A firm that fits out solar module factories, and rents the equipment to them by the season, needs a four-axis SCARA robot arm. At the end of a framing line it presses card protectors onto the corners of finished modules, two shifts a day, in a dry hall at 5 to 40 °C. The arms are moved often, knocked in handling, stored between hires and refitted by people who don't know the unit. Connections must therefore be hard to mix up, and common repairs must need only hand tools. The load must stay up when power fails. ISO 10218-1 applies, including movement without drive power.

The arm bolts to a steel end frame with four M8 screws on a 150 mm square and two 6 mm locating pins. The firm's controller cabinet supplies four AC servo channels and 24 V through one power cable and one signal cable. Two 6 mm air lines, one 4 mm air line and 15 signal wires must be available near the tool. The firm will take 1,500 arms a year.

| Need | Target or limit |
|---|---|
| Reach to tool axis; vertical stroke | 700 mm; 200 mm |
| Payload; downward push | 7 kg; 150 N |
| Swing | shoulder ±115°, elbow ±130° at least |
| Speed at least | shoulder 350°/s, elbow 600°/s, tool 1,500°/s, vertical 1.4 m/s |
| Repeatability | ±0.05 mm |
| Mass with pressing tool | 22 kg at most |
| Footprint with sockets | 200 × 250 mm at most |
| Height above mounting face | 800 mm at most |
| Supply | 220 V, 1,100 W |
| Position kept while unplugged | 6 months |
| Protection | IP20 |
| Factory cost without controller | €3,500 |

# The design

**What the corner press asks of the arm**

Two load cases rule. Pressing on the tool axis at full reach, 150 N × 0.7 m tilts the shoulder with 105 N m. With the elbow at a right angle, the same push twists the inner arm with 150 N × 0.275 m = 41 N m. The tool's lip can lie 110 mm further out, which raises these to 122 and 58 N m. In the lift, 7 kg plus about 1.2 kg of moving parts weighs 80 N.

**Where the drives and cables go**

The links are 425 and 275 mm, which gives 700 mm.

| Question | Chosen | Rejected | Why |
|---|---|---|---|
| Vertical motion | Sliding quill at the nose | Column lifting both arms | The column would carry about 20 kg, or 200 N all the time, against 80 N |
| Elbow motor | On the elbow | In the base, with a belt | Moving it saves 1.11 kg × 0.425² = 0.2 kg m²; the payload alone is 3.4. It needs a second shaft through the shoulder |
| Cables | Conduit over the arm | Through hollow joints | Hollow motors and reducers strain the cost aim; ±115° doesn't need them |
| Inner arm | Closed box | Open channel | With 6 mm walls, the box is about 110 times stiffer in twist |

The shoulder motor hangs inside the base, under its reducer, which keeps the footprint small.

**Shoulder and elbow: ratio before motor size**

±0.05 mm at 700 mm is a quarter of an arc minute. A planetary gearbox with 5 arc minutes of play would give 1 mm, so both joints get strain wave reducers with crossed roller bearings.

- Shoulder: 400 W, 1.27 N m, 80:1. 6,000 rpm gives 450°/s, rated at 420; 100:1 would leave only 360. The motor offers 102 N m before losses, but the reducer allows 63 rated and 137 peak, so the controller limits current. Inertia at full reach is about 6.5 kg m² (estimate), so 350°/s takes 0.3 s.
- Elbow: the same motor at 50:1 gives 720°/s; 80:1 would miss the target. The reducer allows 25 and 56 N m.

Six M4 screws hold the shoulder flange by friction: 6 × 4.2 kN × 0.15 × 59 mm = 223 N m, above the 137 N m peak.

**One shaft that lifts and turns**

A 20 mm ball screw spline carries a ball nut and a spline nut on one shaft, so no separate guide is needed. With 20 mm lead and a 40:50 belt, 6,000 rpm gives 1.6 m/s; 10 mm lead would give 0.8. The 200 W motor's 0.64 N m becomes 0.8 N m at the nut and 251 N before losses, rated at 210 N.

The 100 W roll motor drives the spline nut through 18:60 and 20:72 belts, 12:1 in all: 3.8 N m before losses, rated at 3.6. The controller limits its peak to 8 N m, at which the spline belt carries 233 N; at 10 N m it would carry 291 N, more than its 240 N tensioning pull secures. Only 3% is spare at 8 N m, so the belt is to be tested there for jumping teeth. When the spline nut turns, the ball nut must follow. At 1.4 m/s and 1,500°/s together, the lift motor needs (4,200 + 250) × 1.25 = 5,560 rpm, which it has.

One brake isn't enough: with the ball nut held, the load would turn the quill and screw itself down. The lift brake holds 1.3 N m × 1.25 × 2π / 20 mm = 510 N. A 0.32 N m brake on the countershaft gives 1.15 N m at the quill, against 0.26 N m from the load. A button on top releases both.

The ball nut's flange lies under its plate, so the push seats it. The quill's end bears on the tool hub's floor, so the push doesn't rely on the clamp.

**Stops that a renter can replace**

Urethane sleeves on standard socket screws meet screw heads on the base at 133° and cast lugs at the elbow at 154°. They wear, and are changed with a hex key. The quill has 5 mm beyond each end of its stroke before it meets urethane.

**Pieces and how they are made**

| Pieces | Material | Process, and what it asks |
|---|---|---|
| Base, inner arm, outer arm | Aluminium A356 | Gravity die cast, seats milled; 1° draft outside, 1.5 mm stock. Sand cores hollow the base and inner arm |
| Arm cover, nose cap | ABS V0 | Injection moulded; even 2.5 and 2 mm walls, draft, rounded bends |
| Rear panel, user panel, battery lid, harness bracket | Steel DC01 | Laser cut; only the bracket is bent |
| Roll motor plate, tool plate, end washers | Steel S235 | Laser cut; tool plate bent |
| Flange, lift motor, brake and nut plates, housing, spacer, stop cap, collars, tool hub | Aluminium 6061-T6 | Milled or turned; the plates' bores are cut with their feet |
| Three large pulleys | Aluminium 6061-T6 | Turned from toothed stock |
| Countershaft | Steel C45 | Turned, journal ground |
| Two boards | FR4 | Printed circuits |

At 1,500 a year, permanent dies and moulds are worth having for the big shells. Iron is out: the inner arm's beam alone (1,630 mm² × 300 mm) would gain 2.2 kg, and the mass limit leaves 2.3 kg in all. Bending at its core hole, with the push on the lip, is only 150 N × 680 mm × 28.5 mm / (0.54 × 10⁶ mm⁴) = 5.4 MPa, or 16 MPa at the hole's edge, against some 60 MPa in fatigue for A356-T6, so stiffness and casting set the walls.

Motors, reducers, quill set, brakes, belts, three small pulleys, bearings and fittings are bought. The reducers' rings are drilled to our pattern.

**Leads that are hard to mix up**

The rear sockets differ in shell and key, and each motor's power and encoder plugs differ in shape. If the plugs were alike from motor to motor, swapped leads could move the wrong joint, and labels alone won't do. Each motor size therefore has its own key: two corners of the plugs' tongues are cut by 1 and 3.5 mm, by 2.25 mm each, or by 3.5 and 1 mm, so a wrong plug has a corner 1.25 mm too full for a socket with 0.1 mm of play all round. Only the two 400 W motors share a key, and they sit at opposite ends of the conduit. The second 6 mm air line ends in bayonet couplings, which don't take the first line's bare tube; their plugs, for the user's 6 mm tube, come with the arm. The outer arm's leads and air tubes rise through a 28.5 mm conduit to a steel bracket over the elbow. Strain reliefs at both ends keep the conduit's swing off the plugs, and five clips hold the leads above the belts. The user panel sits on the bracket, so the cover carries no line and lifts off with the harness plugged in; only the user's own lines are unplugged first.

A 1.2 Ah cell feeds the encoders at 0.2 mA for 6,000 h, or 250 days. It is changed while the controller feeds the encoders, so they keep their position.

**Building and servicing it**

1. Bolt down the base; lower in the shoulder drive, built on the bench; fit the inner arm.
2. On the bench, fit the outer arm with the elbow drive, spline nut, lift drive, countershaft, ball nut and roll drive.
3. Run the quill through its stroke to align its nuts, then tighten the nut plate. Tension the belts by drawing each drive along its slots with a force gauge.
4. Join the arms; fit bracket and harness, rear panel, battery lid, cover, collars and tool.

**Check against the brief**

| Target | Verdict |
|---|---|
| Reach, stroke | Met: 700 and 200 mm |
| Payload 7 kg | Drives suit it; bearing tilt ratings to be confirmed and tested |
| Push 150 N | Lift gives 210 N; the tool's lip lies about 110 mm off the quill and bends it with 16.5 N m, so quill and bearings are to be tested |
| Swing | Met: ±132° and ±150° against ±115° and ±130°. Near full fold, a wide tool can reach the base and needs controller limits |
| Speed | Met by the drives: 420, 720 and 2,000°/s, 1.6 m/s; lift and roll reach their targets together, but not these top speeds. The ball nut then turns at 4,450 rpm, which its rating has yet to confirm |
| Repeatability | To be tested |
| Mass | Met: 19.7 kg against 22 |
| Footprint | Met: 170 × 226 mm against 200 × 250 |
| Height | To be tested: about 662 mm with the conduit spanning 513 mm, but the span shrinks to 361 mm at full swing and the arch rises, by how much is to be worked out against the 800 mm |
| Supply | To be tested: the motors' shaft ratings total 1,100 W, and losses and 12 W of brakes come on top. All four at full rating would thus break the limit, so the firm's controller must cap the arm's whole draw at 1,100 W, which may slow hard moves and is to be agreed with the firm |
| Load held without power | Met: 510 N against 80 N in the lift, 1.15 N m against 0.26 N m in roll |
| Movement without power | Missed in a power cut: the release button frees lift and roll, but only while the 24 V is on; the other joints have no brake. But for this and the stops below, ISO 10218-1 is to be tested. In a power cut the button can't free someone caught under the tool, so a battery must back up the cabinet's 24 V for the button alone (12 W), so that the brakes still close by themselves; this is to be settled with the firm. The button also lets the 80 N load sink onto that person, so a yellow label beside it says to hold the tool up first |
| Position memory | Met: 250 days with a fresh cell, against some 183 |
| IP20 | Met: the widest gap, round the quill, is 11 mm against 12.5; with the quill down, its upper collar closes the cover's neck to about 3 mm |
| Mounting, services | Met: four M8 screws on 150 mm, two 6 mm pin holes, two 6 mm and one 4 mm air lines, 15 wires; the service panel is centred 195 mm behind the tool axis |
| Connections hard to mix up | Partly met: the sockets, the motors' plugs and the user's air lines are told apart by shape, but inside the arm the harness's two 6 mm tubes differ only in colour, blue and grey, which matters when a harness is changed; the second line's inner ends must get bayonet couplings too |
| Repairs with hand tools | Met for stops, cell and covers, with hex keys; belts also need a force gauge |
| Two shifts a day, 5 to 40 °C, knocks in handling, storage | To be tested, once the lives of reducers, quill nuts and belts are worked out from the firm's cycle |
| Cost | Not costed: the pieces' prices must be added up against €3,500 before release; dies, stock motor frames, outside conduit and bought small pulleys serve it |

Weak spots, both still open:

- The stops take a bump at teaching speed (0.4 J at 250 mm/s), not a full-speed crash of about 175 J. The controller must prevent that, and stops are changed after one. If it fails, the arm could break past them and hit someone, so both joints' stops must halt the loaded arm from full speed unaided, as ISO 10218-1 asks. These can't, so that need is missed. Longer urethane alone would overload the shoulder's stop: over all 17° of spare swing, 175 J takes 590 N m on average and about twice that at the end, against the 10 kN × 79 mm = 790 N m it bears. Both joints need crushable metal stops on stronger seats, within their 17° and 20° of spare swing; room and strength are yet to be shown.
- Changing the lift belt means lifting out drives and the nut plate. The firm must say whether its fitters can do that; if not, the mounts must be redrawn to let the belt out.

The model below has neither the crushable stops nor the 24 V battery, and I won't release it before both are settled.

design.py (build123d, millimetres) builds the pieces and their assembly, and ends with product, the parts list, where each made piece names the folder of its shop programs. Its other words: bodies: what moves as one, the first standing still; joins: how the copies of a body hold; joints: a tree, each at 0 in the pose drawn; stops: copies that meet at the end of a range; couples: gears, screws, belts and cables; cables: drawn only; order: each copy with the way it comes from, and how far; show: about six seconds of the product at work; stands: false if it is held, hung or bolted down; mounted: what a wall, door or bench holds; edge: stands at a table's edge; yearly: how many are made in a year; spec: the ratings, loads, sizes and flows of such a product; drives: what moves each axis; tools: tool points with their payload; unit: two parts of one bought reducer or screw; tolerances: datums, sizes and fits that matter, by piece. Part 1 of 4:

FILE: design.py
"""Four-axis SCARA robot: 700 mm reach, 200 mm stroke, 7 kg payload."""

import functools
import math
from collections import namedtuple

from build123d import *


# ---- Axes and pose
INNER_LENGTH, OUTER_LENGTH = 425, 275
SHOULDER_ANGLE, ELBOW_ANGLE = 130.3, 76.2  # inner arm from +X, outer arm from the inner arm
ROLL_ANGLE = -SHOULDER_ANGLE - ELBOW_ANGLE  # the tool stands square to the base
AHEAD = 90  # the middle of the shoulder's range
SHOULDER_RANGE, ELBOW_RANGE, ROLL_RANGE, STROKE = 132, 150, 360, 200
OVERTRAVEL = 5  # from each end of the stroke to its buffer
INNER_Z, OUTER_Z, QUILL_Z = 179, 241, 69  # over the foot: undersides of the arms, and the quill's end
STOCK = 1.5  # on the castings' machined faces
FIT = 0.03  # a pilot's play, taken off the shaft
FINE_FIT = 0.01  # the same, at the pilots that centre a motor to its reducer
LEAD_IN = 0.5
EDGE_BREAK, MOUTH_BREAK = 0.5, 0.3  # on the cut edges that a hand meets: outlines, and the mouths of screw holes
DOWEL_FLOAT, DOWEL_PLAY = 1.5, 0.05  # the slot for a dowel that only clocks: its room along and across

# ---- Base
BASE_HEIGHT, BASE_RADIUS, BASE_REAR, BASE_WALL = 162, 66.5, -133, 7
DECK, REAR_DECK, DECK_STEP, FRAME = 16, 10, -76, 10
FOOT_WIDTH, FOOT_FRONT, FOOT_THICK, FOOT_SQUARE, FOOT_HOLE_Y = 170, 72, 10, 150, 45
WING_FRONT, WING_CORNER, FOOT_BLEND, SPOT_FACE, FOOT_SCREW = 58, 12, 2, (17, 1), 20
WINDOW_WIDTH, WINDOW_LOW, WINDOW_HIGH = 100, 22, 151
CONDUIT_Y, CONDUIT_D, CONDUIT_THREAD, CONDUIT_PITCH = -109, 28.5, 32, 1.5
STOP_X, STOP_Y, STOP_SCREW = 50, -67, (8, 16)
USER_X, USER_Y = 50, (-92, -112)
EARTH_EAR, EARTH_EAR_BACK, EARTH_EAR_Z = 14, 8, (67, 79, 91)  # the earth bar in the window's side, milled and left bare, a screw for each wire
DOWEL, DOWEL_Y, DOWEL_OUT = (6, 12), -56.5, 3  # in a radial slot, it clocks the shoulder flange once the spigot has entered, and backs up its screws

# ---- Shoulder flange. Its six screws, class 10.9 at 4.2 N m with thread lock, hold 225 N m by friction
FLANGE_D, FLANGE_THICK, FLANGE_CIRCLE, FLANGE_SINK = 128, 9, 118, 3
SPIGOT_D, SPIGOT_DEEP, FLANGE_BOSS_D, FLANGE_HIGH = 100, 4, 96, 15
SEAT_WALL, SEAT_SINK = 17, 4.5  # from a joint motor's face to its reducer, and the screws' counterbores

# ---- Bought drives: catalogue frames, with the reducers' rings drilled to the robot maker's pattern
Motor = namedtuple("Motor", "frame length flange pilot pilot_high circle screw shaft reach rotor stack sockets key")  # key: the cuts at two corners of its plugs' tongues, which enter no other size's sockets
JOINT_MOTOR = Motor(60, 85.5, 6, 50, 3, 70, 5, 14, 30, 30, 40, (-11, -4), (1, 3.5))
LIFT_MOTOR = Motor(60, 69.5, 6, 50, 3, 70, 5, 14, 30, 30, 24, (11, -11), (2.25, 2.25))
ROLL_MOTOR = Motor(40, 69, 5, 30, 2.5, 46, 4, 8, 25, 19, 26, (0, 0), (3.5, 1))
Gear = namedtuple("Gear", "outside spline bore length thick inner_circle outer_circle screw angles ratio dowel dowel_angle")
SHOULDER_GEAR = Gear(110, 85, 63, 33, 10, 77, 102, 4, [a + q for q in range(0, 360, 90) for a in (0, 30, 45, 60)], 80, (4, 12), 15)
ELBOW_GEAR = Gear(90, 70, 51, 28.5, 8.5, 62, 84, 3, [22.5 * k for k in range(16)], 50, (3, 10), 11.25)
RING_DOWEL_OUT = 3
CORD, CORD_GROOVE = 1.5, (2, 1.15)
MOTOR_SEAL_D, MOTOR_LEAD_IN = 53.8, 0.3  # the recess for the O-ring round a joint motor's pilot
KEY, KEY_LONG, KEY_FROM, KEY_SUNK = 5, 22, 7.5, 3
END_SCREW, END_THREAD = 5, 12  # in the ends of the 14 mm shafts and of the countershaft
WASHER_D, WASHER_THICK, WASHER_CIRCLE = 30, 3.04, 22
Plug = namedtuple("Plug", "long wide high screws tongue")
POWER_PLUG, ENCODER_PLUG = Plug(21, 13, 11, 15, (8, 8)), Plug(18, 10, 8, 13, (9, 4))  # neither tongue enters the other's socket
SOCKET_HIGH, PLUG_GRIP = 4, 5
BRAKE_D, BRAKE_LONG, BRAKE_CIRCLE, BRAKE_EAR = 54, 17, 64, 3
ROLL_BRAKE_D, ROLL_BRAKE_LONG, ROLL_BRAKE_CIRCLE, ROLL_BRAKE_SEAT = 39, 14, 33, 26
BRAKE_SPIGOT, BRAKE_PLAY = 2, 0.4  # each brake is centred by a spigot, and stands this far off its hub and its disc's rim

# ---- Inner arm
INNER_DEPTH, SHOULDER_RADIUS, ELBOW_RADIUS, INNER_WALL = 51, 59.5, 48.5, 6
WAIST_RADIUS = 1500  # the hollow flanks that run from the shoulder into the elbow's width
SHOULDER_POCKET, SHOULDER_PILOT, RELIEF_D, RELIEF_TOP = 29, 5, 80, 41
ELBOW_RECESS, GREASE_D, GREASE_DEEP, HOLLOW_D, HOLLOW_TOP = 3, 56, 4, 66, 38
SHOULDER_SINK, ELBOW_SINK, MARK_X = 7, 28, 62
CORE_X, CORE_D, CORE_ENDS = (130, 310), 32, (68, 54)
# Each buffer is a urethane sleeve on the head of a preloaded socket screw of class 12.9. The shoulder's is met at 133 degrees and is solid at 134.5,
# five degrees before the arm would reach the conduit fitting; the elbow's is met at 154. They bear 10 and 4 kN, six and four times their drives' peak torque.
# A crash at full speed is beyond them: the controller's limits and braking prevent it
SHOULDER_BOLT, SHOULDER_BOLT_WASHER = (10, 25), (10.5, 25, 4)  # the washer takes the blow's moment into the casting
SHOULDER_BUFFER, ELBOW_BUFFER = (15.7, 20, 10), (12.7, 17, 8)  # bore before it is stretched on, outside, high
SHOULDER_BUFFER_X, ELBOW_STOP_RADIUS = 89.5, 55.5
BUFFER_PILLAR = 24  # the shoulder buffer's screw sits in a pillar that ties both skins, and is fed from the top in casting
ELBOW_LUG, ELBOW_LUG_ANGLE = (50, 62, 11, 9), 11.5  # from and to the elbow's axis, wide, high

# ---- Outer arm: heights are from its underside
OUTER_PLAN = (-2, 61.5, OUTER_LENGTH, 53, 2600)  # rear centre and radius, nose centre and radius, flank radius
RIM, OUTER_WALL, OUTER_FLOOR = 55, 5.5, 5.5
ELBOW_SEAT = INNER_Z + INNER_DEPTH - ELBOW_RECESS + ELBOW_GEAR.length - OUTER_Z
ELBOW_MOTOR_Z = ELBOW_SEAT + SEAT_WALL
RING_POCKET, DOME_LOW, DOME_RADIUS = (94, 7.5), 14, 43
MOTOR_FACE_D, SPLINE_FACE_D = 82, 68
SPLINE_SEAT, SPLINE_PAD, SPLINE_BOSS = 7, 43, (33, 6)
LIFT_X, ROLL_X, COUNTER_X = 74, 132.4, 184  # set by belts of 179, 76 and 109 teeth
BOSS_Y, BOSS_RADIUS, PLATE_WIDTH = 45, 5.5, 102
LIFT_FEET, ROLL_FEET, COUNTER_FEET = (56, 92), (120, 145), (172, 197)
NUT_FEET, ARM_EARTH = ((221, 41), (262, 42)), [(24, 48), (-41, 25)]
BRACKET_SEAT, BRACKET_LEDGE = -60.5, 20  # the flat on the rear, and the ledge on which the harness bracket stands
BRACKET_PAD, BRACKET_SCREW = 8.5, (10, 38)  # the wall behind that flat, and its screws' y and z
# A force gauge hooks into two holes and draws each drive along its slots: the lift motor with 90 N, the countershaft with 240 N, and last the roll motor with 100 N
SLOT_TRAVEL, MILLED_SLOT, PULL_HOLE = 5, 4.763, 5

# ---- Cover: heights are from the rim
COVER_WALL, COVER_DRAFT, COVER_TOP = 2.5, 3, 120
FLANK_PLAN, FLANK_ROOF, FLANK_BEND, FLANK_EDGE = (2, 58.5, OUTER_LENGTH, 50, 2600), ((-80, 100), (122, 100), (340, 15)), 640, 9
HUMP_PLAN, HUMP_ROOF, HUMP_BEND, HUMP_EDGE = (-4, 57, 262, 26, 9000), ((-80, COVER_TOP), (108, COVER_TOP), (310, 18)), 170, 10
COLLAR_FOOT, COLLAR_STEP, COLLAR_TOP, COLLAR_RADIUS, COLLAR_BLEND = 28, 74, 94, 23.5, 3
FLUTES = ((238, 45.5, 88, 14), (-17, 44, 110, 12))  # screw's x and y, the way it opens, width
COVER_CORNER, PAD_BLEND = COVER_WALL / 2, 0.8  # radii of the inside corners, and at the foot of the user panel's rim
FLUTE_EDGE, FLUTE_BACK = 2, 0.7  # radii of the flutes' edges, and behind them, where more would make the wall thick enough to sink
CREASE = (10, 215)  # between these the hump meets the flanks' roof steeply, and the corner is rounded
PANEL_X, PANEL_SIZE, PANEL_CORNER, PANEL_GAP, PAD_WALL, PAD_TOP = 80, (52, 60), 3, 1, 2, 121  # the user panel, and the rim that the cover has round it
LAMP_X, LAMP_PAD, LAMP_PAD_TOP, LAMP_THREAD, LAMP_D = 41, (21, 30), 123, 12, 15
SWIVEL_HOLE, LAMP_HOLE, HARNESS_SLOT = 50, 16.5, 38
LABEL_AT, LABEL_SIZE, LABEL_THICK = (40, 26), (18, 16), 0.3  # on the hump's flat top, beside the button
TOP_SCREWS, PANEL_SCREWS = ((25, 21), (-23, 25)), ((101, 25.5), (66, 25.5))
NOSE_CAP = ((44.5, 0), (44.5, -2), (36, -2), (35.6, -9), (31.5, -11), (28, -35), (21, -35))  # radius and height
NOSE_WALL, NOSE_CIRCLE = 2, 80
NOSE_CORNER, NOSE_EDGE = NOSE_WALL / 2, 1.5 * NOSE_WALL  # radii inside and outside each bend of its wall

# ---- Sheet metal
THIN, MEDIUM, THICK = 1.52, 3.04, 4.76
REAR_PANEL = (123, 5, 161)  # width, lower and upper edge
REAR_SCREWS = ((56.5, 156.5), (56.5, 12))
REAR_AIR, REAR_SMALL_AIR, REAR_DSUB = ((-36, 141), (-11, 141)), (-23.5, 120), (-23, 86)
Socket = namedtuple("Socket", "at shell square holes key")
REAR_SOCKETS = POWER_SOCKET, SIGNAL_SOCKET = Socket((-24, 42), 28, 36, 28, 90), Socket((24, 42), 24, 32, 25, 210)  # shells and keys differ
SOCKET_INSIDE, BACK_PLUG, REAR_EARTH = 14, 16, (-3, 68)
LID_AT, LID_SIZE, LID_OPENING, LID_SCREW = (29, 101), (46, 76), (39, 56), 33
TOP_AIR, TOP_SMALL_AIR, TOP_DSUB = ((90, 14), (90, -14)), (78, 0), (63, 0)
AIR, SMALL_AIR = (6, 12, 14), (4, 10, 12)  # tube, thread, across flats
DSUB_CUT, DSUB_SCREWS = (19.8, 11.4), 25  # D-sub shell size E
JACK_POST, JACK_THREAD = (4.75, 6, 5), (2.845, 0.635)  # across flats, high, M3 stud; 4-40 UNC for the plug's screws
BRACKET_REAR, BRACKET_LEG, BRACKET_WIDTH, BRACKET_FRONT = -57, 36, PANEL_SIZE[1], PANEL_X + PANEL_SIZE[0] / 2
JOG_Z, JOG_ANGLE = 1.5, 30  # the bracket's leg steps out over the rim
BRACKET_EARTH_Z = 55
BRACKET_WINDOW, PANEL_POST, STANDOFF_HOLE = ((56, 99, 33), (80, 99, 46)), 6, 4.2  # under the user panel: from x, to x, wide
ROLL_PLATE_LONG, POST, POST_STUD = 42, 20, 6

# ---- Cable clips, which keep the leads in the outer arm off the belts and their pull off the plugs
CLIP_WIDE, CLIP_BAND, CLIP_REACH = 9, 1.2, 5.5  # reach: from the screw to the bundle's edge
MOTOR_BUNDLE, ROLL_BUNDLE, BRAKE_BUNDLE = 11, 9, 7
BRACKET_CLIPS, ROLL_CLIP_Y, CLIP_POST, TALL_CLIP_POST = [(42, -22), (74, 23.5)], 37.5, 20, 40

# ---- Milled mounts of the lift drive and the roll brake
LIFT_PLATE_X, LIFT_PLATE_THICK = (-32, 35), 7
LIFT_BLOCK_FRONT, LIFT_BLOCK_WIDE, LIFT_BLOCK_DEEP = 11, 74, 17
LEAD_WAY, LEAD_WAY_D = (28, 36.5), 10  # the lift brake's lead rises here, outside the belt; its plug passes
BRIDGE_SIZE, BRIDGE_RADIUS, BRIDGE_CHANNEL, BRIDGE_LEG, BRIDGE_THICK = (22, 80), 22, 62, 19, 5
BRIDGE_SCREW, BRIDGE_PIN, BRIDGE_DOWEL = (-5.5, 35.5), (5.5, 35.5), (3, 10)

# ---- Quill and its nuts
QUILL_D, QUILL_BORE, QUILL_LONG, LEAD, QUILL_END = 20, 14, 410, 20, 30
QUILL_FLAT, QUILL_FLAT_Z = 1, 15
NUT_BODY, NUT_FLANGE, NUT_FLANGE_THICK, NUT_CIRCLE, NUT_SLEEVE = 48, 64, 6, 56, 38  # the light series of 20 x 20 ball screw splines, whose shaft has the 14 mm bore
Nut = namedtuple("Nut", "body length nose circle")  # from the flange's seat; nose: the pulley's end
SPLINE_NUT, BALL_NUT = Nut(19, 59, 15, 30), Nut(16, 45, 15, 31)
NUT_PLATE_LEG, NUT_PLATE_THICK, NUT_PLATE_RADIUS, NUT_PLATE_CHANNEL = 10, 8, 34, 70
NUT_PLATE_END, NUT_PLATE_NOTCH = 6, (22, 30, 7)  # beyond the feet's screws; round the cover's flutes: wide, from the middle, corner radius
STOP_D, STOP_THICK, SLIT, CLAMP_OFFSET, CLAMP_SEAT, CLAMP_NOTCH = 40, 12, 1.6, 14.5, 5, 7.5
CUSHION_D, CUSHION, BUMPER_HIGH, BUMPER_SUNK = 30, 3, 6, 1.5
CAP_FLANGE, CAP_WALL, CAP_LIP, CAP_GAP, CAP_CIRCLE, CAP_FLAT = 4, 2, 5, 1, 59, 17  # the stop cap, and its room round what turns

# ---- Belt drives, 3 mm pitch
PITCH, PITCH_LINE, BELT_BACK = 3, 0.38, 1.3
GROOVE_DEEP, GROOVE_ROOT, GROOVE_FLANK, FLANK_OFFSET, GROOVE_TIP = 1.14, 0.85, 1.52, 0.61, 0.25  # the 3 mm GT profile, as belts and pulley stock have it
TOOTH_LEAD_IN = 1
LIFT_TEETH, FIRST_TEETH, SECOND_TEETH = (40, 50), (18, 60), (20, 72)
LIFT_BELT, FIRST_BELT, SECOND_BELT = (41.5, 10), (63.5, 10), (20.25, 15)  # lower edge, width
BELT_RESTS, REST_THICK, REST_GAP = ((197, 21.5, LIFT_BELT), (221, 19, SECOND_BELT), (252, 29.5, SECOND_BELT)), 5, 4  # ribs that catch a slack belt; a running one, on its lower flange, clears them by 3
PULLEY_PILOT, PULLEY_WEB, PULLEY_BORE = 3, 5, 22
SPLINE_PULLEY, LIFT_PULLEY = (18, 42), (14, 40)  # width, dish
BEARING = (10, 26, 8)  # 6000, sealed
HOUSING_LOW, HOUSING_TOP, HOUSING_LIP, HOUSING_BOSS, HOUSING_LONG, SPACER = -17, 7, 1, 34, 42, 4
CLIP_GROOVE = (27.2, 1.3)  # DIN 472, 26 mm
SHAFT_Z, SHAFT_LONG, SHAFT_COLLAR, SHAFT_FLAT, SHAFT_FLATS = 10.5, 82.5, 14, 0.6, (8, 19)  # the flats' lengths at the lower and the upper end
PINION_WIDE, PINION_HUB, ROLL_PULLEY_HUB = 16.5, (22, 8), (16, 7)
WHEEL_Z, WHEEL_WIDE, WHEEL_HUB = 63, 12, (22, 8)

# ---- Boards
BOARD_THICK, BOARD_HOLE, BATTERY_SOCKET = 1.6, 3.2, (10, -8)
BRAKE_SOCKET_X, BRAKE_SOCKET_Y = -10.5, {"button": -17, "harness": -1.5, "roll": 10, "lift": 19}
BATTERY_BOARD, BATTERY_BOARD_HOLES, BATTERY_BOARD_Y, LID_POST, CELL_Y = (36, 32), ((-14, 0), (14, 0)), 10, 8, -17
BRAKE_BOARD, BRAKE_BOARD_HOLES, BRAKE_BOARD_X, BOARD_POST = (30, 52), ((8, -21), (8, 21)), -44, 6

# ---- Tool
HUB_SQUARE, HUB_CORNER, HUB_FLANGE, HUB_D, HUB_HIGH, HUB_HOLES, HUB_CLAMP_Z = 50, 5, 8, 40, 36, 38, (20, 30)
HUB_CUT, HUB_DOWEL, HUB_DOWEL_OUT = 5, (4, 8), 4  # a cut across frees the clamp from the flange
TOOL_BAR, TOOL_TAB, TOOL_LIP = (-88, -38, -92, 70), (30, -40, 30), 28  # bar from x to x and y to y; tab to x, from y to y

UP = (Align.CENTER, Align.CENTER, Align.MIN)
DOWN = (Align.CENTER, Align.CENTER, Align.MAX)
COARSE = {2: 0.4, 3: 0.5, 4: 0.7, 5: 0.8, 6: 1.0, 8: 1.25, 10: 1.5}
CLEAR = {2: 2.2, 3: 3.4, 4: 4.5, 5: 5.5, 8: 9}
DRILL_POINT = 140


# ---- Helpers

def polar(radius, angle, centre=(0, 0)):
    return centre[0] + radius * math.cos(math.radians(angle)), centre[1] + radius * math.sin(math.radians(angle))


def ring(circle, count, first=0, centre=(0, 0)):
    return [polar(circle / 2, first + 360 * k / count, centre) for k in range(count)]


def both(*spots):
    """The spots on either side of the X axis."""
    return [(x, side * y) for x, y in spots for side in (1, -1)]


def feet(places, origin=0):
    return both(*[(x - origin, BOSS_Y) for x in places])


def oval(x0, r0, x1, r1, flank=None, inset=0.0):
    """Two round ends on the X axis, joined by tangent lines, or by tangent arcs of radius flank."""
    span, flip = x1 - x0, lambda v: Vector(v.X, -v.Y)
    if flank:
        along = ((flank - r0) ** 2 - (flank - r1) ** 2 + span ** 2) / (2 * span)
        centre = Vector(x0 + along, -math.sqrt((flank - r0) ** 2 - along ** 2))
        back, front = ((Vector(x, 0) - centre).normalized() for x in (x0, x1))
        p, m, q = (centre + way * (flank - inset) for way in (back, (back + front).normalized(), front))
        sides = Edge.make_three_point_arc(q, m, p), Edge.make_three_point_arc(flip(p), flip(m), flip(q))
    else:
        way = Vector(*polar(1, math.degrees(math.acos((r0 - r1) / span))))
        p, q = Vector(x0, 0) + way * (r0 - inset), Vector(x1, 0) + way * (r1 - inset)
        sides = Edge.make_line(q, p), Edge.make_line(flip(p), flip(q))
    ends = Edge.make_three_point_arc(p, (x0 - r0 + inset, 0), flip(p)), Edge.make_three_point_arc(flip(q), (x1 + r1 - inset, 0), q)
    return Face(Wire([sides[0], ends[0], sides[1], ends[1]]))


def slab(plan, z0, z1, draft=0.0):
    """The plan at z0, carried to z1; it narrows on the way by the draft."""
    with BuildPart(mode=Mode.PRIVATE) as block:
        extrude(Pos(0, 0, z0) * plan, abs(z1 - z0), dir=(0, 0, 1), taper=draft)
    return block.part if z1 > z0 else block.part.mirror(Plane.XY.offset(z0))


def lean(height, draft):
    return height * math.tan(math.radians(draft))


def turned(*outline):
    """A body of revolution about Z, from radii and heights."""
    section = Face(Wire.make_polygon([(r, 0, z) for r, z in outline]))
    return Solid.revolve(section, 360, Axis.Z)


def level(part, z):
    return part.edges().filter_by(lambda e: abs(e.bounding_box().min.Z - z) + abs(e.bounding_box().max.Z - z) < 0.01)


def outer_face(part, way):
    """The flat face that lies furthest along way."""
    axis = Axis((0, 0, 0), way)
    return part.faces().filter_by(axis).sort_by(axis)[-1]


# A pattern of holes. The plane's normal points out of the metal. pitch: tapped; sink: a counterbore's diameter and depth; edge: the chamfer at the mouth.
Holes = namedtuple("Holes", "name plane spots d depth through pitch sink edge", defaults=(True, 0, None, 0))


def top(z):
    return Plane.XY.offset(z)


def underside(z):
    return Plane((0, 0, z), x_dir=(1, 0, 0), z_dir=(0, 0, -1))


def side_plane(radius, angle, z):
    return Plane((*polar(radius, angle), z), z_dir=(*polar(1, angle), 0))


def tapped(name, plane, spots, d, depth, through=False, pitch=None):
    return Holes(name, plane, spots, d, depth, through, pitch or COARSE[d])


def dowel_holes(name, plane, spots, d, depth, pressed):
    """Reamed and blind, a millimetre deeper than the dowel goes."""
    return Holes(name, plane, spots, d + (-0.02 if pressed else 0.01), depth + 1, False)


def dowel_slot(spot, d, out):
    """The way of a dowel that only clocks its piece: a slot along Y, up from z = 0."""
    with BuildSketch(mode=Mode.PRIVATE) as slot:
        with Locations(spot):
            SlotCenterToCenter(DOWEL_FLOAT, d + DOWEL_PLAY, rotation=90)
    return slab(slot.face(), 0, out + 1)


def drilled_depth(holes):
    return holes.depth + 3 * holes.pitch


def drill(*patterns):
    """Cuts the patterns from the part that is being built."""
    for holes in patterns:
        r, core = holes.d / 2, (holes.d - holes.pitch) / 2
        mouth = [(holes.sink[0] / 2, 0), (holes.sink[0] / 2, -holes.sink[1]), (r, -holes.sink[1])] if holes.sink else [(r, 0)]
        if holes.edge:
            mouth[:1] = [(mouth[0][0] + holes.edge, 0), (mouth[0][0], -holes.edge)]
        deep = drilled_depth(holes)
        step = [(core, -holes.depth), (core, -deep)] if holes.pitch else []
        floor = [(0, -holes.depth)] if holes.through else [*step, (0, -deep - lean(core, 90 - DRILL_POINT / 2))]
        cutter = turned((0, 0), *mouth, (r, -holes.depth), *floor)
        add([holes.plane * Pos(*spot) * cutter for spot in holes.spots], mode=Mode.SUBTRACT)


def thread(d, start, end, male=False, pitch=None):
    return {"male": male, "d": d, "pitch": pitch or COARSE[d], "from": list(start), "to": list(end)}


# ---- Base: an aluminium gravity die casting round a sand core

FOOT_SPOTS = [(x, y) for x in (-FOOT_SQUARE / 2, FOOT_SQUARE / 2) for y in (FOOT_HOLE_Y, FOOT_HOLE_Y - FOOT_SQUARE)]
FOOT_SEAT = FOOT_THICK - SPOT_FACE[1]
FOOT_HOLES = Holes("foot holes", top(FOOT_THICK + FOOT_BLEND), FOOT_SPOTS, CLEAR[8], FOOT_THICK + FOOT_BLEND, sink=(SPOT_FACE[0], SPOT_FACE[1] + FOOT_BLEND))
BASE_DOWELS = Holes("locating holes", underside(0), [(FOOT_SQUARE / 2, -20), (-FOOT_SQUARE / 2, 80)], 6, FOOT_THICK)  # 6 H7
STOP_SPOTS = [(-STOP_X, STOP_Y), (STOP_X, STOP_Y)]
BASE_HOLES_TOP = [
    tapped("flange screws", top(BASE_HEIGHT), ring(FLANGE_CIRCLE, 6), 4, 11.5),
    tapped("shoulder stops", top(BASE_HEIGHT), STOP_SPOTS, STOP_SCREW[0], DECK, True),
    tapped("user holes", top(BASE_HEIGHT), [(x, y) for x in (-USER_X, USER_X) for y in USER_Y], 4, 6),
]
BASE_CONDUIT = tapped("conduit fitting", top(BASE_HEIGHT), [(0, CONDUIT_Y)], CONDUIT_THREAD, REAR_DECK, True, CONDUIT_PITCH)
REAR_FACE = Plane.XZ.offset(-BASE_REAR)
REAR_SCREW_SPOTS = [(side * x, z) for x, z in REAR_SCREWS for side in (-1, 1)]
EARTH_X, EARTH_SPAN = (EARTH_EAR - WINDOW_WIDTH) / 2, EARTH_EAR_Z[-1] - EARTH_EAR_Z[0] + EARTH_EAR
EARTH_SPOTS, EARTH_FACE_X = [(EARTH_X, z) for z in EARTH_EAR_Z], EARTH_X - 5
BASE_HOLES_REAR = [tapped("rear panel screws", REAR_FACE, REAR_SCREW_SPOTS, 4, 7), tapped("earth screws", REAR_FACE.offset(-EARTH_EAR_BACK), EARTH_SPOTS, 4, 8.5)]
BASE_PIN = dowel_holes("flange's dowel", top(BASE_HEIGHT), [(0, DOWEL_Y)], DOWEL[0], DOWEL[1] - DOWEL_OUT, True)


def base_plan(radius, rear, corner):
    with BuildSketch(mode=Mode.PRIVATE) as plan:
        with BuildLine():
            Polyline((-radius, 0), (-radius, rear), (radius, rear), (radius, 0))
            ThreePointArc((radius, 0), (0, radius), (-radius, 0))
        make_face()
        if corner:
            fillet(plan.vertices().group_by(Axis.Y)[0], corner)
    return plan.face()


@functools.cache
def base_outside():
    """The base as the die forms it, with its stock."""
    rear = BASE_REAR - STOCK - lean(BASE_HEIGHT, 1)
    with BuildPart(mode=Mode.PRIVATE) as block:
        add(slab(base_plan(BASE_RADIUS, rear, 0), -STOCK, BASE_HEIGHT + STOCK, 1))
        with BuildSketch(mode=Mode.PRIVATE) as foot:
            with Locations((0, rear)):
                Rectangle(FOOT_WIDTH, WING_FRONT - rear, align=(Align.CENTER, Align.MIN))
            Circle(FOOT_FRONT)
            fillet(foot.vertices().filter_by(lambda v: abs(v.Y - WING_FRONT) < 0.01), WING_CORNER)
        add(slab(foot.face(), -STOCK, FOOT_THICK, 1))
        foot_top = block.faces().filter_by(Plane.XY).sort_by(Axis.Z)[1]
        fillet(foot_top.edges().filter_by(lambda e: e.center().Y > BASE_REAR and math.hypot(e.center().X, max(e.center().Y, 0)) < BASE_RADIUS), FOOT_BLEND)
    return block.part


@functools.cache
def base_hollow():
    """The room for the shoulder motor, with the rear window and the top opening."""
    with BuildPart(mode=Mode.PRIVATE) as room:
        add(slab(base_plan(BASE_RADIUS - BASE_WALL, BASE_REAR + FRAME, 5), BASE_WALL, BASE_HEIGHT - REAR_DECK, 1))
        with BuildSketch(Plane.YZ):
            Polygon((DECK_STEP, BASE_HEIGHT - DECK), (BASE_RADIUS, BASE_HEIGHT - DECK), (BASE_RADIUS, BASE_HEIGHT), (DECK_STEP - DECK, BASE_HEIGHT), align=None)
        extrude(amount=BASE_RADIUS, both=True, mode=Mode.SUBTRACT)
        fillet(level(room, BASE_WALL), 4)
        fillet([e for e in level(room, BASE_HEIGHT - DECK) if e.center().Y > DECK_STEP + 1], 3)
        with BuildSketch(REAR_FACE.offset(-2 * FRAME)):
            with Locations((0, (WINDOW_LOW + WINDOW_HIGH) / 2)):
                RectangleRounded(WINDOW_WIDTH, WINDOW_HIGH - WINDOW_LOW, 6)
        extrude(amount=3 * FRAME)
        with BuildSketch(REAR_FACE.offset(STOCK - EARTH_EAR_BACK)):
            with Locations((EARTH_X - EARTH_EAR, EARTH_EAR_Z[1])):
                RectangleRounded(3 * EARTH_EAR, EARTH_SPAN, 5)
        extrude(amount=-EARTH_EAR - STOCK, mode=Mode.SUBTRACT)
        with Locations((0, 0, BASE_HEIGHT - 2 * DECK)):
            Cylinder(SPIGOT_D / 2 - STOCK, 3 * DECK, align=UP)
    return room.part


def make_base():
    with BuildPart() as base:
        add(base_outside())
        add(base_hollow(), mode=Mode.SUBTRACT)
        with Locations((0, BASE_REAR, 0)):
            Box(2 * FOOT_WIDTH, 2 * FOOT_WIDTH, BASE_HEIGHT, align=(Align.CENTER, Align.MIN, Align.MIN), mode=Mode.INTERSECT)
        foot, deck, rear = (outer_face(base, way) for way in ((0, 0, -1), (0, 0, 1), (0, -1, 0)))
        chamfer({*foot.edges(), *deck.outer_wire().edges(), *rear.edges()}, EDGE_BREAK)
        r, z = SPIGOT_D / 2, BASE_HEIGHT
        add(turned((0, z), (r + LEAD_IN, z), (r, z - LEAD_IN), (r, z - DECK - 1), (0, z - DECK - 1)), mode=Mode.SUBTRACT)
        with BuildSketch(REAR_FACE):
            with Locations((EARTH_FACE_X, EARTH_EAR_Z[1])):
                Rectangle(2 * EARTH_EAR, 2 * EARTH_SPAN, align=(Align.MIN, Align.CENTER))
        extrude(amount=-EARTH_EAR_BACK, mode=Mode.SUBTRACT)
        drill(FOOT_HOLES, BASE_DOWELS, *BASE_HOLES_TOP, BASE_PIN, BASE_CONDUIT, *BASE_HOLES_REAR)
    return base.part


# ---- Shoulder flange: carries the motor below and the reducer above

GEAR_SEAT = SEAT_WALL - SPIGOT_DEEP
FLANGE_HOLES_TOP = [Holes("base screws", top(FLANGE_THICK), ring(FLANGE_CIRCLE, 6), CLEAR[4], FLANGE_THICK, sink=(7.5, FLANGE_SINK), edge=MOUTH_BREAK)]
FLANGE_HOLES_UNDER = [
    Holes("reducer screws", underside(-SPIGOT_DEEP), ring(SHOULDER_GEAR.inner_circle, 12), CLEAR[4], SEAT_WALL, sink=(7.5, SEAT_SINK)),
    tapped("motor screws", underside(-SPIGOT_DEEP), ring(JOINT_MOTOR.circle, 4, 45), 5, 11.5),
]
FLANGE_SLOT = ((0, DOWEL_Y), DOWEL[0], DOWEL_OUT)


def motor_mouth(face, way):
    """From a joint motor's bore out to its seat at the height face: the lead-in, and the O-ring's recess. way points into the metal."""
    bore, floor = JOINT_MOTOR.pilot / 2, face + way * CORD_GROOVE[1]
    return [(bore, floor + way * MOTOR_LEAD_IN), (bore + MOTOR_LEAD_IN, floor), (MOTOR_SEAL_D / 2, floor), (MOTOR_SEAL_D / 2, face)]


def flange_outlines():
    """Radii and heights of the upper outside, the bores, and the lower outside."""
    c, rim, boss, seat, bore, spigot = LEAD_IN, FLANGE_D / 2, FLANGE_BOSS_D / 2, SHOULDER_GEAR.spline / 2, JOINT_MOTOR.pilot / 2, (SPIGOT_D - FIT) / 2
    upper = [(boss - c, FLANGE_HIGH), (boss, FLANGE_HIGH - c), (boss, FLANGE_THICK), (rim - c, FLANGE_THICK), (rim, FLANGE_THICK - c), (rim, EDGE_BREAK)]
    bores = [(seat + c, FLANGE_HIGH), (seat, FLANGE_HIGH - c), (seat, GEAR_SEAT), (bore, GEAR_SEAT), *motor_mouth(-SPIGOT_DEEP, 1)]
    lower = [(spigot - c, -SPIGOT_DEEP), (spigot, c - SPIGOT_DEEP), (spigot, 0), (rim - EDGE_BREAK, 0)]
    return upper, bores, lower


def make_shoulder_flange():
    upper, bores, lower = flange_outlines()
    with BuildPart() as flange:
        add(turned(*upper, *lower[::-1], *bores[::-1]))
        add(dowel_slot(*FLANGE_SLOT), mode=Mode.SUBTRACT)
        drill(*FLANGE_HOLES_TOP, *FLANGE_HOLES_UNDER)
    return flange.part


WASHER_HOLES = [
    Holes("shaft screw", top(WASHER_THICK), [(0, 0)], CLEAR[END_SCREW], WASHER_THICK),
    Holes("hub screws", top(WASHER_THICK), ring(WASHER_CIRCLE, 3, 60), CLEAR[3], WASHER_THICK),
]


def make_end_washer():
    """Hangs a wave generator on the end of its motor's shaft."""
    with BuildPart() as washer:
        Cylinder(WASHER_D / 2, WASHER_THICK, align=UP)
        drill(*WASHER_HOLES)
    return washer.part


# ---- Inner arm: a closed box, cast round a sand core

ELBOW_AT = (INNER_LENGTH, 0)
ELBOW_FACE = INNER_DEPTH - ELBOW_RECESS


def gear_spots(gear, centre=(0, 0)):
    return [polar(gear.outer_circle / 2, angle, centre) for angle in gear.angles]


def dowel_spot(gear, side=1, centre=(0, 0)):
    """The dowel that clocks an output ring, so that its sixteen screws find their threads."""
    return polar(gear.outer_circle / 2, side * gear.dowel_angle, centre)


def seal_radii(gear):
    """The O-rings' middle radii at the circular spline's and at the flexspline's face."""
    return gear.bore / 2 + 2.25, gear.spline / 2 + 2.25


def seal_groove(radius, z, way):
    wide, deep = CORD_GROOVE
    return turned((radius - wide / 2, z), (radius + wide / 2, z), (radius + wide / 2, z + way * deep), (radius - wide / 2, z + way * deep))


INNER_HOLES_TOP = [
    Holes("shoulder ring screws", top(INNER_DEPTH), gear_spots(SHOULDER_GEAR), CLEAR[4], INNER_DEPTH - SHOULDER_POCKET, sink=(7.5, SHOULDER_SINK), edge=MOUTH_BREAK),
    tapped("zeroing gauge", top(INNER_DEPTH), [(MARK_X, 0)], 4, 8),
    Holes("elbow ring's dowel", top(ELBOW_FACE), [dowel_spot(ELBOW_GEAR, -1, ELBOW_AT)], ELBOW_GEAR.dowel[0] + 0.1, RING_DOWEL_OUT + 1, False),
]
INNER_HOLES_UNDER = [
    Holes("elbow ring screws", underside(0), gear_spots(ELBOW_GEAR, ELBOW_AT), CLEAR[3], ELBOW_FACE, sink=(6.5, ELBOW_SINK), edge=MOUTH_BREAK),
    tapped("shoulder buffer", underside(0), [(SHOULDER_BUFFER_X, 0)], SHOULDER_BOLT[0], SHOULDER_BOLT[1] - SHOULDER_BOLT_WASHER[2] + 2.5),
    Holes("shoulder ring's dowel", underside(SHOULDER_POCKET), [dowel_spot(SHOULDER_GEAR, -1)], SHOULDER_GEAR.dowel[0] + 0.1, RING_DOWEL_OUT + 1, False),
]


def inner_plan(inset=0.0):
    shoulder, elbow = SHOULDER_RADIUS - inset, ELBOW_RADIUS - inset
    waist = Vector(math.sqrt((WAIST_RADIUS + SHOULDER_RADIUS) ** 2 - (WAIST_RADIUS + ELBOW_RADIUS) ** 2), WAIST_RADIUS + ELBOW_RADIUS)
    start = waist.normalized() * shoulder
    with BuildSketch(mode=Mode.PRIVATE) as plan:
        with BuildLine():
            flank = [TangentArc((waist.X, elbow), start, tangent=(-1, 0)), Line((waist.X, elbow), (INNER_LENGTH, elbow))]
            mirror(flank, Plane.XZ)
            ThreePointArc(start, (-shoulder, 0), (start.X, -start.Y))
            ThreePointArc((INNER_LENGTH, -elbow), (INNER_LENGTH + elbow, 0), (INNER_LENGTH, elbow))
        make_face()
    return plan.face()


@functools.cache
def inner_outside():
    """The inner arm as the die forms it, with its stock."""
    pocket = SHOULDER_GEAR.outside / 2 - 1
    with BuildPart(mode=Mode.PRIVATE) as block:
        add(slab(inner_plan(), -STOCK, INNER_DEPTH, 1))
        fillet(level(block, INNER_DEPTH), 1.5)
        near, far, wide, high = ELBOW_LUG
        with BuildSketch(mode=Mode.PRIVATE) as lugs:
            for way in (180 - ELBOW_LUG_ANGLE, 180 + ELBOW_LUG_ANGLE):
                with Locations(polar((near + far) / 2, way, ELBOW_AT)):
                    RectangleRounded(far - near, wide, 2, rotation=way)
        add([slab(lug, INNER_DEPTH, INNER_DEPTH + high, 2) for lug in lugs.faces()])
        fillet(level(block, INNER_DEPTH + high) + level(block, INNER_DEPTH).filter_by(lambda e: e.length < far - near), 1)
        ceiling = SHOULDER_POCKET - STOCK
        with BuildPart(mode=Mode.SUBTRACT) as shoulder:
            add(turned((0, -STOCK), (pocket, -STOCK), (pocket - 1, ceiling), (RELIEF_D / 2, ceiling), (RELIEF_D / 2 - 1, RELIEF_TOP), (0, RELIEF_TOP)))
            fillet(level(shoulder, RELIEF_TOP), 4)
        with BuildPart(mode=Mode.SUBTRACT) as elbow:
            with Locations((INNER_LENGTH, 0, -STOCK)):
                Cone(HOLLOW_D / 2, HOLLOW_D / 2 - 1.5, HOLLOW_TOP + STOCK, align=UP)
            fillet(level(elbow, HOLLOW_TOP), 4)
    return block.part


@functools.cache
def inner_hollow():
    """The room in the beam, with the two openings that carry its core."""
    with BuildPart(mode=Mode.PRIVATE) as room:
        with BuildSketch(mode=Mode.PRIVATE) as plan:
            add(inner_plan(INNER_WALL))
            for x, radius in zip((0, INNER_LENGTH), CORE_ENDS):
                with Locations((x, 0)):
                    Circle(radius, mode=Mode.SUBTRACT)
            fillet(plan.vertices().filter_by(lambda v: not CORE_X[0] < v.X < CORE_X[1]), 6)
            with Locations((SHOULDER_BUFFER_X, 0)):
                Circle(BUFFER_PILLAR / 2, mode=Mode.SUBTRACT)
        add(slab(plan.face(), INNER_WALL, INNER_DEPTH - INNER_WALL))
        fillet(level(room, INNER_WALL) + level(room, INNER_DEPTH - INNER_WALL), 4)
        with Locations(*[(x, 0, -2 * STOCK) for x in CORE_X]):
            Cylinder(CORE_D / 2, 3 * INNER_WALL, align=UP)
    return room.part


def make_inner_arm():
    c, pilot, seat, z = LEAD_IN, SHOULDER_GEAR.outside / 2, ELBOW_GEAR.outside / 2, SHOULDER_POCKET - SHOULDER_PILOT
    with BuildPart() as arm:
        add(inner_outside())
        add(inner_hollow(), mode=Mode.SUBTRACT)
        split(bisect_by=Plane.XY)
        chamfer(level(arm, 0), EDGE_BREAK)
        add(turned((0, 0), (pilot + 2 * c, 0), (pilot + c, c), (pilot + c, z), (pilot, z + c), (pilot, SHOULDER_POCKET), (0, SHOULDER_POCKET)), mode=Mode.SUBTRACT)
        floor = ELBOW_FACE - GREASE_DEEP
        recess = turned((0, INNER_DEPTH), (seat + c, INNER_DEPTH), (seat, INNER_DEPTH - c), (seat, ELBOW_FACE), (GREASE_D / 2, ELBOW_FACE), (GREASE_D / 2, floor), (0, floor))
        add([Pos(*ELBOW_AT) * cut for cut in (recess, seal_groove(seal_radii(ELBOW_GEAR)[1], ELBOW_FACE, -1))], mode=Mode.SUBTRACT)
        drill(*INNER_HOLES_TOP, *INNER_HOLES_UNDER)
    return arm.part


# ---- Outer arm: an open cast tray with bosses for the drives

QUILL_AT = (OUTER_LENGTH, 0)
FLUTE_SPOTS = both(*[flute[:2] for flute in FLUTES])
PLATE_SPOTS = feet(LIFT_FEET + ROLL_FEET + COUNTER_FEET)
OUTER_HOLES_TOP = [
    tapped("plate, cover and earth screws", top(RIM), PLATE_SPOTS + both(*NUT_FEET) + FLUTE_SPOTS + ARM_EARTH, 4, 10.5),
    Holes("reducer screws", top(ELBOW_MOTOR_Z), ring(ELBOW_GEAR.inner_circle, 12), CLEAR[3], SEAT_WALL, sink=(6.5, SEAT_SINK)),
    tapped("motor screws", top(ELBOW_MOTOR_Z), ring(JOINT_MOTOR.circle, 4, 45), 5, 11.5),
]
OUTER_HOLES_UNDER = [
    tapped("spline nut screws", underside(-SPLINE_BOSS[1]), ring(NUT_CIRCLE, 6, 0, QUILL_AT), 4, SPLINE_SEAT + SPLINE_BOSS[1], True),
    tapped("nose cap screws", underside(0), ring(NOSE_CIRCLE, 3, 60, QUILL_AT), 3, SPLINE_SEAT, True),
    tapped("elbow buffer", underside(0), [(ELBOW_STOP_RADIUS, 0)], STOP_SCREW[0], DOME_LOW, True),
]
BRACKET_FACE = Plane((BRACKET_SEAT, 0, BRACKET_SCREW[1]), x_dir=(0, 0, 1), z_dir=(-1, 0, 0))
OUTER_HOLES_REAR = tapped("bracket screws", BRACKET_FACE, both((0, BRACKET_SCREW[0])), 4, BRACKET_PAD + 1, True)


@functools.cache
def outer_outside():
    """The outer arm as the die's lower half forms it, with its stock and the elbow's cored bores."""
    pocket, pilot, bore = RING_POCKET[0] / 2 - STOCK, ELBOW_GEAR.spline / 2 - STOCK, JOINT_MOTOR.pilot / 2 - STOCK
    with BuildPart(mode=Mode.PRIVATE) as block:
        add(slab(oval(*OUTER_PLAN), RIM + STOCK, 0, 1))
        fillet(level(block, 0), 3)
        with Locations(QUILL_AT):
            Cone(SPLINE_BOSS[0] - 0.5, SPLINE_BOSS[0], SPLINE_BOSS[1], align=DOWN)
        low, high, seat = RING_POCKET[1] - STOCK, ELBOW_SEAT - STOCK, ELBOW_MOTOR_Z + STOCK
        add(turned((0, 0), (pocket, 0), (pocket - 0.5, low), (pilot, low), (pilot - 0.5, high), (bore, high), (bore - 1, seat), (0, seat)), mode=Mode.SUBTRACT)
    return block.part


@functools.cache
def outer_hollow():
    """The inside of the tray, and the cored bore for the spline nut."""
    nut, ((x0, y0), (x1, _)) = NUT_BODY / 2 - STOCK, NUT_FEET
    with BuildSketch(mode=Mode.PRIVATE) as bosses:
        for x, y in PLATE_SPOTS + both(FLUTES[1][:2]) + ARM_EARTH:
            way = math.degrees(math.atan2(y, min(x, 0)))
            with Locations(polar(10, way, (x, y))):
                SlotCenterToCenter(20, 2 * BOSS_RADIUS, rotation=way)
        with Locations(*both(((x0 + x1) / 2, y0 + 10.5))):
            RectangleRounded(x1 - x0 + 2 * BOSS_RADIUS, 30, BOSS_RADIUS)
    with BuildSketch(mode=Mode.PRIVATE) as pad:
        with Locations((BRACKET_SEAT, 0)):
            Rectangle(2 * BRACKET_PAD, 2 * BRACKET_LEG)
    with BuildPart(mode=Mode.PRIVATE) as room:
        add(slab(oval(*OUTER_PLAN, OUTER_WALL), RIM + STOCK, OUTER_FLOOR, 1.5))
        add([slab(boss, RIM + STOCK, 0, -1.5) for boss in bosses.faces() + pad.faces()], mode=Mode.SUBTRACT)
        inner_corners = room.edges().filter_by(lambda e: e.bounding_box().size.Z > RIM / 2 and e.geom_type != GeomType.LINE)
        fillet(inner_corners + level(room, OUTER_FLOOR), 2.5)
        seat = ELBOW_MOTOR_Z + STOCK
        with BuildPart(mode=Mode.SUBTRACT) as dome:
            add(turned((0, 0), (64, 0), (62, DOME_LOW), (DOME_RADIUS + 1, DOME_LOW), (DOME_RADIUS, seat), (0, seat)))
            fillet(level(dome, DOME_LOW).sort_by(SortBy.RADIUS)[0], 2)
        with Locations(QUILL_AT):
            Cone(SPLINE_PAD + 1, SPLINE_PAD, SPLINE_SEAT, align=UP, mode=Mode.SUBTRACT)
            Cone(NUT_FLANGE / 2 + 1, NUT_FLANGE / 2, SPLINE_SEAT + STOCK, align=UP, mode=Mode.SUBTRACT)
        for x, y, (low, _) in BELT_RESTS:
            with BuildSketch(mode=Mode.PRIVATE) as rests:
                with Locations(*both((x, (y + BOSS_Y) / 2))):
                    SlotCenterToCenter(BOSS_Y - y, REST_THICK, rotation=90)
            add([slab(rest, low - REST_GAP, 0, -1.5) for rest in rests.faces()], mode=Mode.SUBTRACT)
        add(Pos(*QUILL_AT) * turned((0, -SPLINE_BOSS[1]), (nut - 1, -SPLINE_BOSS[1]), (nut, SPLINE_SEAT + STOCK), (0, SPLINE_SEAT + STOCK)))
    return room.part


def make_outer_arm():
    c, pocket, pilot, bore, nut = LEAD_IN, RING_POCKET[0] / 2, ELBOW_GEAR.spline / 2, JOINT_MOTOR.pilot / 2, NUT_BODY / 2
    with BuildPart() as arm:
        add(outer_outside())
        add(outer_hollow(), mode=Mode.SUBTRACT)
        split(bisect_by=top(RIM), keep=Keep.BOTTOM)
        z, face = ELBOW_MOTOR_Z, MOTOR_FACE_D / 2
        add(turned((0, 0), (pocket + c, 0), (pocket, c), (pocket, RING_POCKET[1]), (pilot + c, RING_POCKET[1]), (pilot, RING_POCKET[1] + c), (pilot, ELBOW_SEAT), (bore, ELBOW_SEAT),
                   *motor_mouth(z, -1), (face, z), (face, z + 2 * STOCK), (0, z + 2 * STOCK)), mode=Mode.SUBTRACT)
        z, face = SPLINE_SEAT, SPLINE_FACE_D / 2
        add(Pos(*QUILL_AT) * turned((0, -RIM), (nut, -RIM), (nut, z - c), (nut + c, z), (face, z), (face, z + 2 * STOCK), (0, z + 2 * STOCK)), mode=Mode.SUBTRACT)
        with Locations((BRACKET_SEAT, 0, BRACKET_LEDGE)):
            Box(BRACKET_PAD, 2 * BRACKET_LEG, RIM, align=(Align.MAX, Align.CENTER, Align.MIN), mode=Mode.SUBTRACT)
        chamfer(outer_face(arm, (0, 0, 1)).outer_wire().edges(), EDGE_BREAK)
        drill(*OUTER_HOLES_TOP, *OUTER_HOLES_UNDER, OUTER_HOLES_REAR)
    return arm.part


# ---- Cover: an ABS moulding that carries no line. It lifts off over the quill, the user panel and the button, and its slot lets the conduit out

def cover_dome(plan, roof, bend, edge, inset):
    with BuildPart(mode=Mode.PRIVATE) as form:
        add(slab(oval(*plan, inset), 0, COVER_TOP + 10, COVER_DRAFT))
        with BuildSketch(Plane.XZ):
            with BuildLine():
                FilletPolyline(*roof, radius=bend)
                Polyline(roof[-1], (roof[-1][0], -40), (roof[0][0], -40), roof[0])
            make_face()
            if inset:
                offset(amount=-inset, kind=Kind.INTERSECTION)
        extrude(amount=80, both=True, mode=Mode.INTERSECT)
        fillet([e for e in form.edges() if e.bounding_box().min.Z > 1 and e.geom_type != GeomType.LINE], edge - inset)
    return form.part


def cover_body(inset):
    """The flanks and the hump; outside, the crease between them is rounded."""
    with BuildPart(mode=Mode.PRIVATE) as body:
        add(cover_dome(FLANK_PLAN, FLANK_ROOF, FLANK_BEND, FLANK_EDGE, inset))
        add(cover_dome(HUMP_PLAN, HUMP_ROOF, HUMP_BEND, HUMP_EDGE, inset))
        if not inset:
            crease, (start, end) = body.edges(Select.NEW), (Plane.YZ.offset(x) for x in CREASE)
            ends = [body.part.split(start, Keep.BOTTOM), body.part.split(end)]
            split(bisect_by=start)
            split(bisect_by=end, keep=Keep.BOTTOM)
            fillet(body.edges().filter_by(lambda e: min(line.distance_to(e @ 0.5) for line in crease) < 0.01), COVER_CORNER)
            add(ends)
    return body.part

@functools.cache
def cover_form(inset):
    """The cover's outside, or with the wall as inset the room in it."""
    with BuildPart(mode=Mode.PRIVATE) as form:
        add(cover_body(inset))
        r = COLLAR_RADIUS - inset
        step = [(r + 1.5, COLLAR_STEP), (r + 0.5, COLLAR_STEP + (4 if inset else 1))]
        add(Pos(*QUILL_AT) * turned((0, 1), (COLLAR_FOOT - inset, 1), *step, (r, COLLAR_TOP), (0, COLLAR_TOP)))
        fillet(form.edges(Select.NEW), COLLAR_BLEND + inset)
        with BuildSketch(mode=Mode.PRIVATE) as pad:
            with Locations((PANEL_X, 0)):
                RectangleRounded(*PANEL_SIZE, PANEL_CORNER)
            offset(amount=PANEL_GAP if inset else PANEL_GAP + PAD_WALL)
        add(slab(pad.face(), PAD_TOP, PAD_TOP - 16, -COVER_DRAFT))
        if not inset:
            fillet(form.edges(Select.NEW), PAD_BLEND)
        with BuildSketch(mode=Mode.PRIVATE) as pad:
            with Locations((LAMP_X, 0)):
                RectangleRounded(LAMP_PAD[0] - 1.6 * inset, LAMP_PAD[1] - 2 * inset, 4 - inset)
        add(slab(pad.face(), LAMP_PAD_TOP - inset, COVER_TOP - 5, -COVER_DRAFT))
        for x, y, way, width in FLUTES:
            with BuildSketch(mode=Mode.PRIVATE) as flute:
                with Locations(polar(15, way, (x, y))):
                    SlotCenterToCenter(30, width + 2 * inset, rotation=way)
            cutter = slab(flute.face(), COVER_WALL - inset, COVER_TOP + 10, -1)
            add([cutter, cutter.mirror(Plane.XZ)], mode=Mode.SUBTRACT)
            fillet(form.edges(Select.NEW).filter_by(lambda e: e.bounding_box().max.Z > COVER_WALL + 1), FLUTE_BACK if inset else FLUTE_EDGE)
        if not inset:
            flute_walls = form.faces().filter_by(lambda f: abs(f.bounding_box().min.Z - COVER_WALL) < 0.1 and f.bounding_box().size.Z > 1)
            fillet(level(form, COVER_WALL).filter_by(lambda e: e in flute_walls.edges()), COVER_CORNER)
    return form.part


@functools.cache
def cover_openings():
    """Holes, and the slot for the harness bracket."""
    with BuildPart(mode=Mode.PRIVATE) as cuts:
        with BuildSketch(Plane.YZ):
            half = HARNESS_SLOT / 2
            Polygon((-half, -1), (half, -1), (half + lean(130, 0.7), 130), (-half - lean(130, 0.7), 130), align=None)
        extrude(amount=-70)
        for spots, d, z in (([(0, 0)], SWIVEL_HOLE, COVER_TOP), ([(LAMP_X, 0)], LAMP_HOLE, LAMP_PAD_TOP), (both(*TOP_SCREWS), CLEAR[4], COVER_TOP), (FLUTE_SPOTS, CLEAR[4], COVER_WALL)):
            with Locations(*[(x, y, z + 1) for x, y in spots]):
                Cone(d / 2, d / 2 + 0.1, COVER_WALL + 2, align=DOWN)
    return cuts.part


def make_cover():
    with BuildPart() as cover:
        add(cover_form(0))
        add(cover_form(COVER_WALL), mode=Mode.SUBTRACT)
        add(cover_openings(), mode=Mode.SUBTRACT)
    return cover.part


def nose_cap_inside():
    (r0, _), (r1, z1), (r2, z2), (r3, z3), (r4, _) = NOSE_CAP[2:]
    w = NOSE_WALL
    return [(r4 + 0.2, z3 + w), (r3 - w + 0.2, z3 + w), (r2 - w + 0.2, z2 + 1.4), (r1 - w, z1 + 1.3), (r0 - w + 0.2, 0)]


def nose_cap_section():
    """Half a section, with radius along X and height along Y. The wall bends three times, and once more into the flange."""
    bends, lip = [NOSE_CORNER, NOSE_EDGE] * 2, [0, 0]
    with BuildSketch(mode=Mode.PRIVATE) as section:
        with BuildLine():
            Line(*NOSE_CAP[:2])
            FilletPolyline(*NOSE_CAP[1:], *nose_cap_inside(), NOSE_CAP[0], radius=bends + lip + bends)
        make_face()
    return section.face()


NOSE_HOLES = Holes("screws", top(0), ring(NOSE_CIRCLE, 3, 60), CLEAR[3], NOSE_WALL)


def make_nose_cap():
    with BuildPart() as cap:
        revolve(Plane.XZ * nose_cap_section(), Axis.Z)
        drill(NOSE_HOLES)
    return cap.part


# ---- Sheet metal

def dsub_spots(at, angle):
    return ring(DSUB_SCREWS, 2, angle, at)


def socket_spots(socket, at=(0, 0)):
    return ring(socket.holes * math.sqrt(2), 4, 45, at)


LID_SPOTS = ring(2 * LID_SCREW, 2, 90)
REAR_PANEL_TAPS = [
    tapped("lid screws", top(MEDIUM), ring(2 * LID_SCREW, 2, 90, LID_AT), 3, MEDIUM, True),
    tapped("socket screws", top(MEDIUM), [s for socket in REAR_SOCKETS for s in socket_spots(socket, socket.at)] + dsub_spots(REAR_DSUB, 0), 3, MEDIUM, True),
]
REAR_STUD = Holes("earth stud", top(MEDIUM), [REAR_EARTH], 4, MEDIUM)  # the stud is clinched into bare steel, and its thread is left bare


def rear_panel_flat():
    width, low, high = REAR_PANEL
    with BuildSketch(mode=Mode.PRIVATE) as flat:
        with Locations((0, (low + high) / 2)):
            RectangleRounded(width, high - low, 3)
        for spots, d in ((REAR_SCREW_SPOTS, CLEAR[4]), (REAR_AIR, AIR[1] + 0.3), ([REAR_SMALL_AIR], SMALL_AIR[1] + 0.3), *[([socket.at], socket.shell + 0.5) for socket in REAR_SOCKETS]):
            with Locations(*spots):
                Circle(d / 2, mode=Mode.SUBTRACT)
        with Locations(REAR_DSUB):
            RectangleRounded(*DSUB_CUT, 2, mode=Mode.SUBTRACT)
        with Locations(LID_AT):
            RectangleRounded(*LID_OPENING, 2, mode=Mode.SUBTRACT)
    return flat.face()


def make_rear_panel():
    with BuildPart() as panel:
        extrude(rear_panel_flat(), MEDIUM, dir=(0, 0, 1))
        drill(*REAR_PANEL_TAPS, REAR_STUD)
    return panel.part


LID_POSTS = Holes("standoffs", top(THIN), [(x, y + BATTERY_BOARD_Y) for x, y in BATTERY_BOARD_HOLES], STANDOFF_HOLE, THIN)


def battery_lid_flat():
    with BuildSketch(mode=Mode.PRIVATE) as flat:
        RectangleRounded(*LID_SIZE, 3)
        with Locations(*LID_SPOTS):
            Circle(CLEAR[3] / 2, mode=Mode.SUBTRACT)
    return flat.face()


def make_battery_lid():
    """The battery board and the cell come out on it."""
    with BuildPart() as lid:
        extrude(battery_lid_flat(), THIN, dir=(0, 0, 1))
        drill(LID_POSTS)
    return lid.part


USER_PANEL_TAPS = [tapped("jack posts", top(MEDIUM), dsub_spots(TOP_DSUB, 90), 3, MEDIUM, True)]


def user_panel_flat():
    with BuildSketch(mode=Mode.PRIVATE) as flat:
        with Locations((PANEL_X, 0)):
            RectangleRounded(*PANEL_SIZE, PANEL_CORNER)
        for spots, d in ((both(*PANEL_SCREWS), CLEAR[3]), (TOP_AIR, AIR[1] + 0.3), ([TOP_SMALL_AIR], SMALL_AIR[1] + 0.3)):
            with Locations(*spots):
                Circle(d / 2, mode=Mode.SUBTRACT)
        with Locations(TOP_DSUB):
            RectangleRounded(*DSUB_CUT, 2, rotation=90, mode=Mode.SUBTRACT)
    return flat.face()


def make_user_panel():
    with BuildPart() as panel:
        extrude(user_panel_flat(), MEDIUM, dir=(0, 0, 1))
        drill(*USER_PANEL_TAPS)
    return panel.part


BRACKET_HIGH = COVER_TOP - COVER_WALL
BRACKET_KNEE = BRACKET_REAR + lean(BRACKET_HIGH, COVER_DRAFT)
BRACKET_TAPS = [tapped("cover screws", top(BRACKET_HIGH), both(*TOP_SCREWS), 3, MEDIUM, True)]
BRACKET_POSTS = Holes("standoffs", top(BRACKET_HIGH), both(*PANEL_SCREWS) + BRACKET_CLIPS, STANDOFF_HOLE, MEDIUM)
BRACKET_FEET = Holes("feet", Plane(Pos(-MEDIUM, 0, -RIM) * Location(BRACKET_FACE)), OUTER_HOLES_REAR.spots, CLEAR[4], MEDIUM)
LEG_STUD = Pos(BRACKET_REAR + MEDIUM / 2 + lean(BRACKET_EARTH_Z, COVER_DRAFT), 0, BRACKET_EARTH_Z) * Rot(0, 90 + COVER_DRAFT, 0) * Pos(0, 0, -MEDIUM / 2)
BRACKET_STUD = Holes("earth stud", Plane(LEG_STUD * Rot(180, 0, 0)), [(0, 0)], 4, MEDIUM)  # the stud is clinched into bare steel, and its thread is left bare


def bracket_plan():
    """The harness bracket from above."""
    leg, wide, rear, neck, flare = BRACKET_LEG / 2, BRACKET_WIDTH / 2, BRACKET_SEAT - 2 * MEDIUM, -40, -29
    with BuildSketch(mode=Mode.PRIVATE) as holes:
        for x0, x1, width in BRACKET_WINDOW:
            with Locations(((x0 + x1) / 2, 0)):
                Rectangle(x1 - x0, width)
        fillet(holes.vertices(), 3)
        Circle((CONDUIT_THREAD + 0.5) / 2)
        with Locations((LAMP_X, 0)):
            Circle((LAMP_THREAD + 0.2) / 2)
    with BuildSketch(mode=Mode.PRIVATE) as plan:
        Polygon((rear, -leg), (neck, -leg), (flare, -wide), (BRACKET_FRONT, -wide), (BRACKET_FRONT, wide), (flare, wide), (neck, leg), (rear, leg), align=None)
        fillet(plan.vertices().filter_by(lambda v: v.X > rear + 1), 2)
        add(holes.sketch, mode=Mode.SUBTRACT)
    return plan.face()
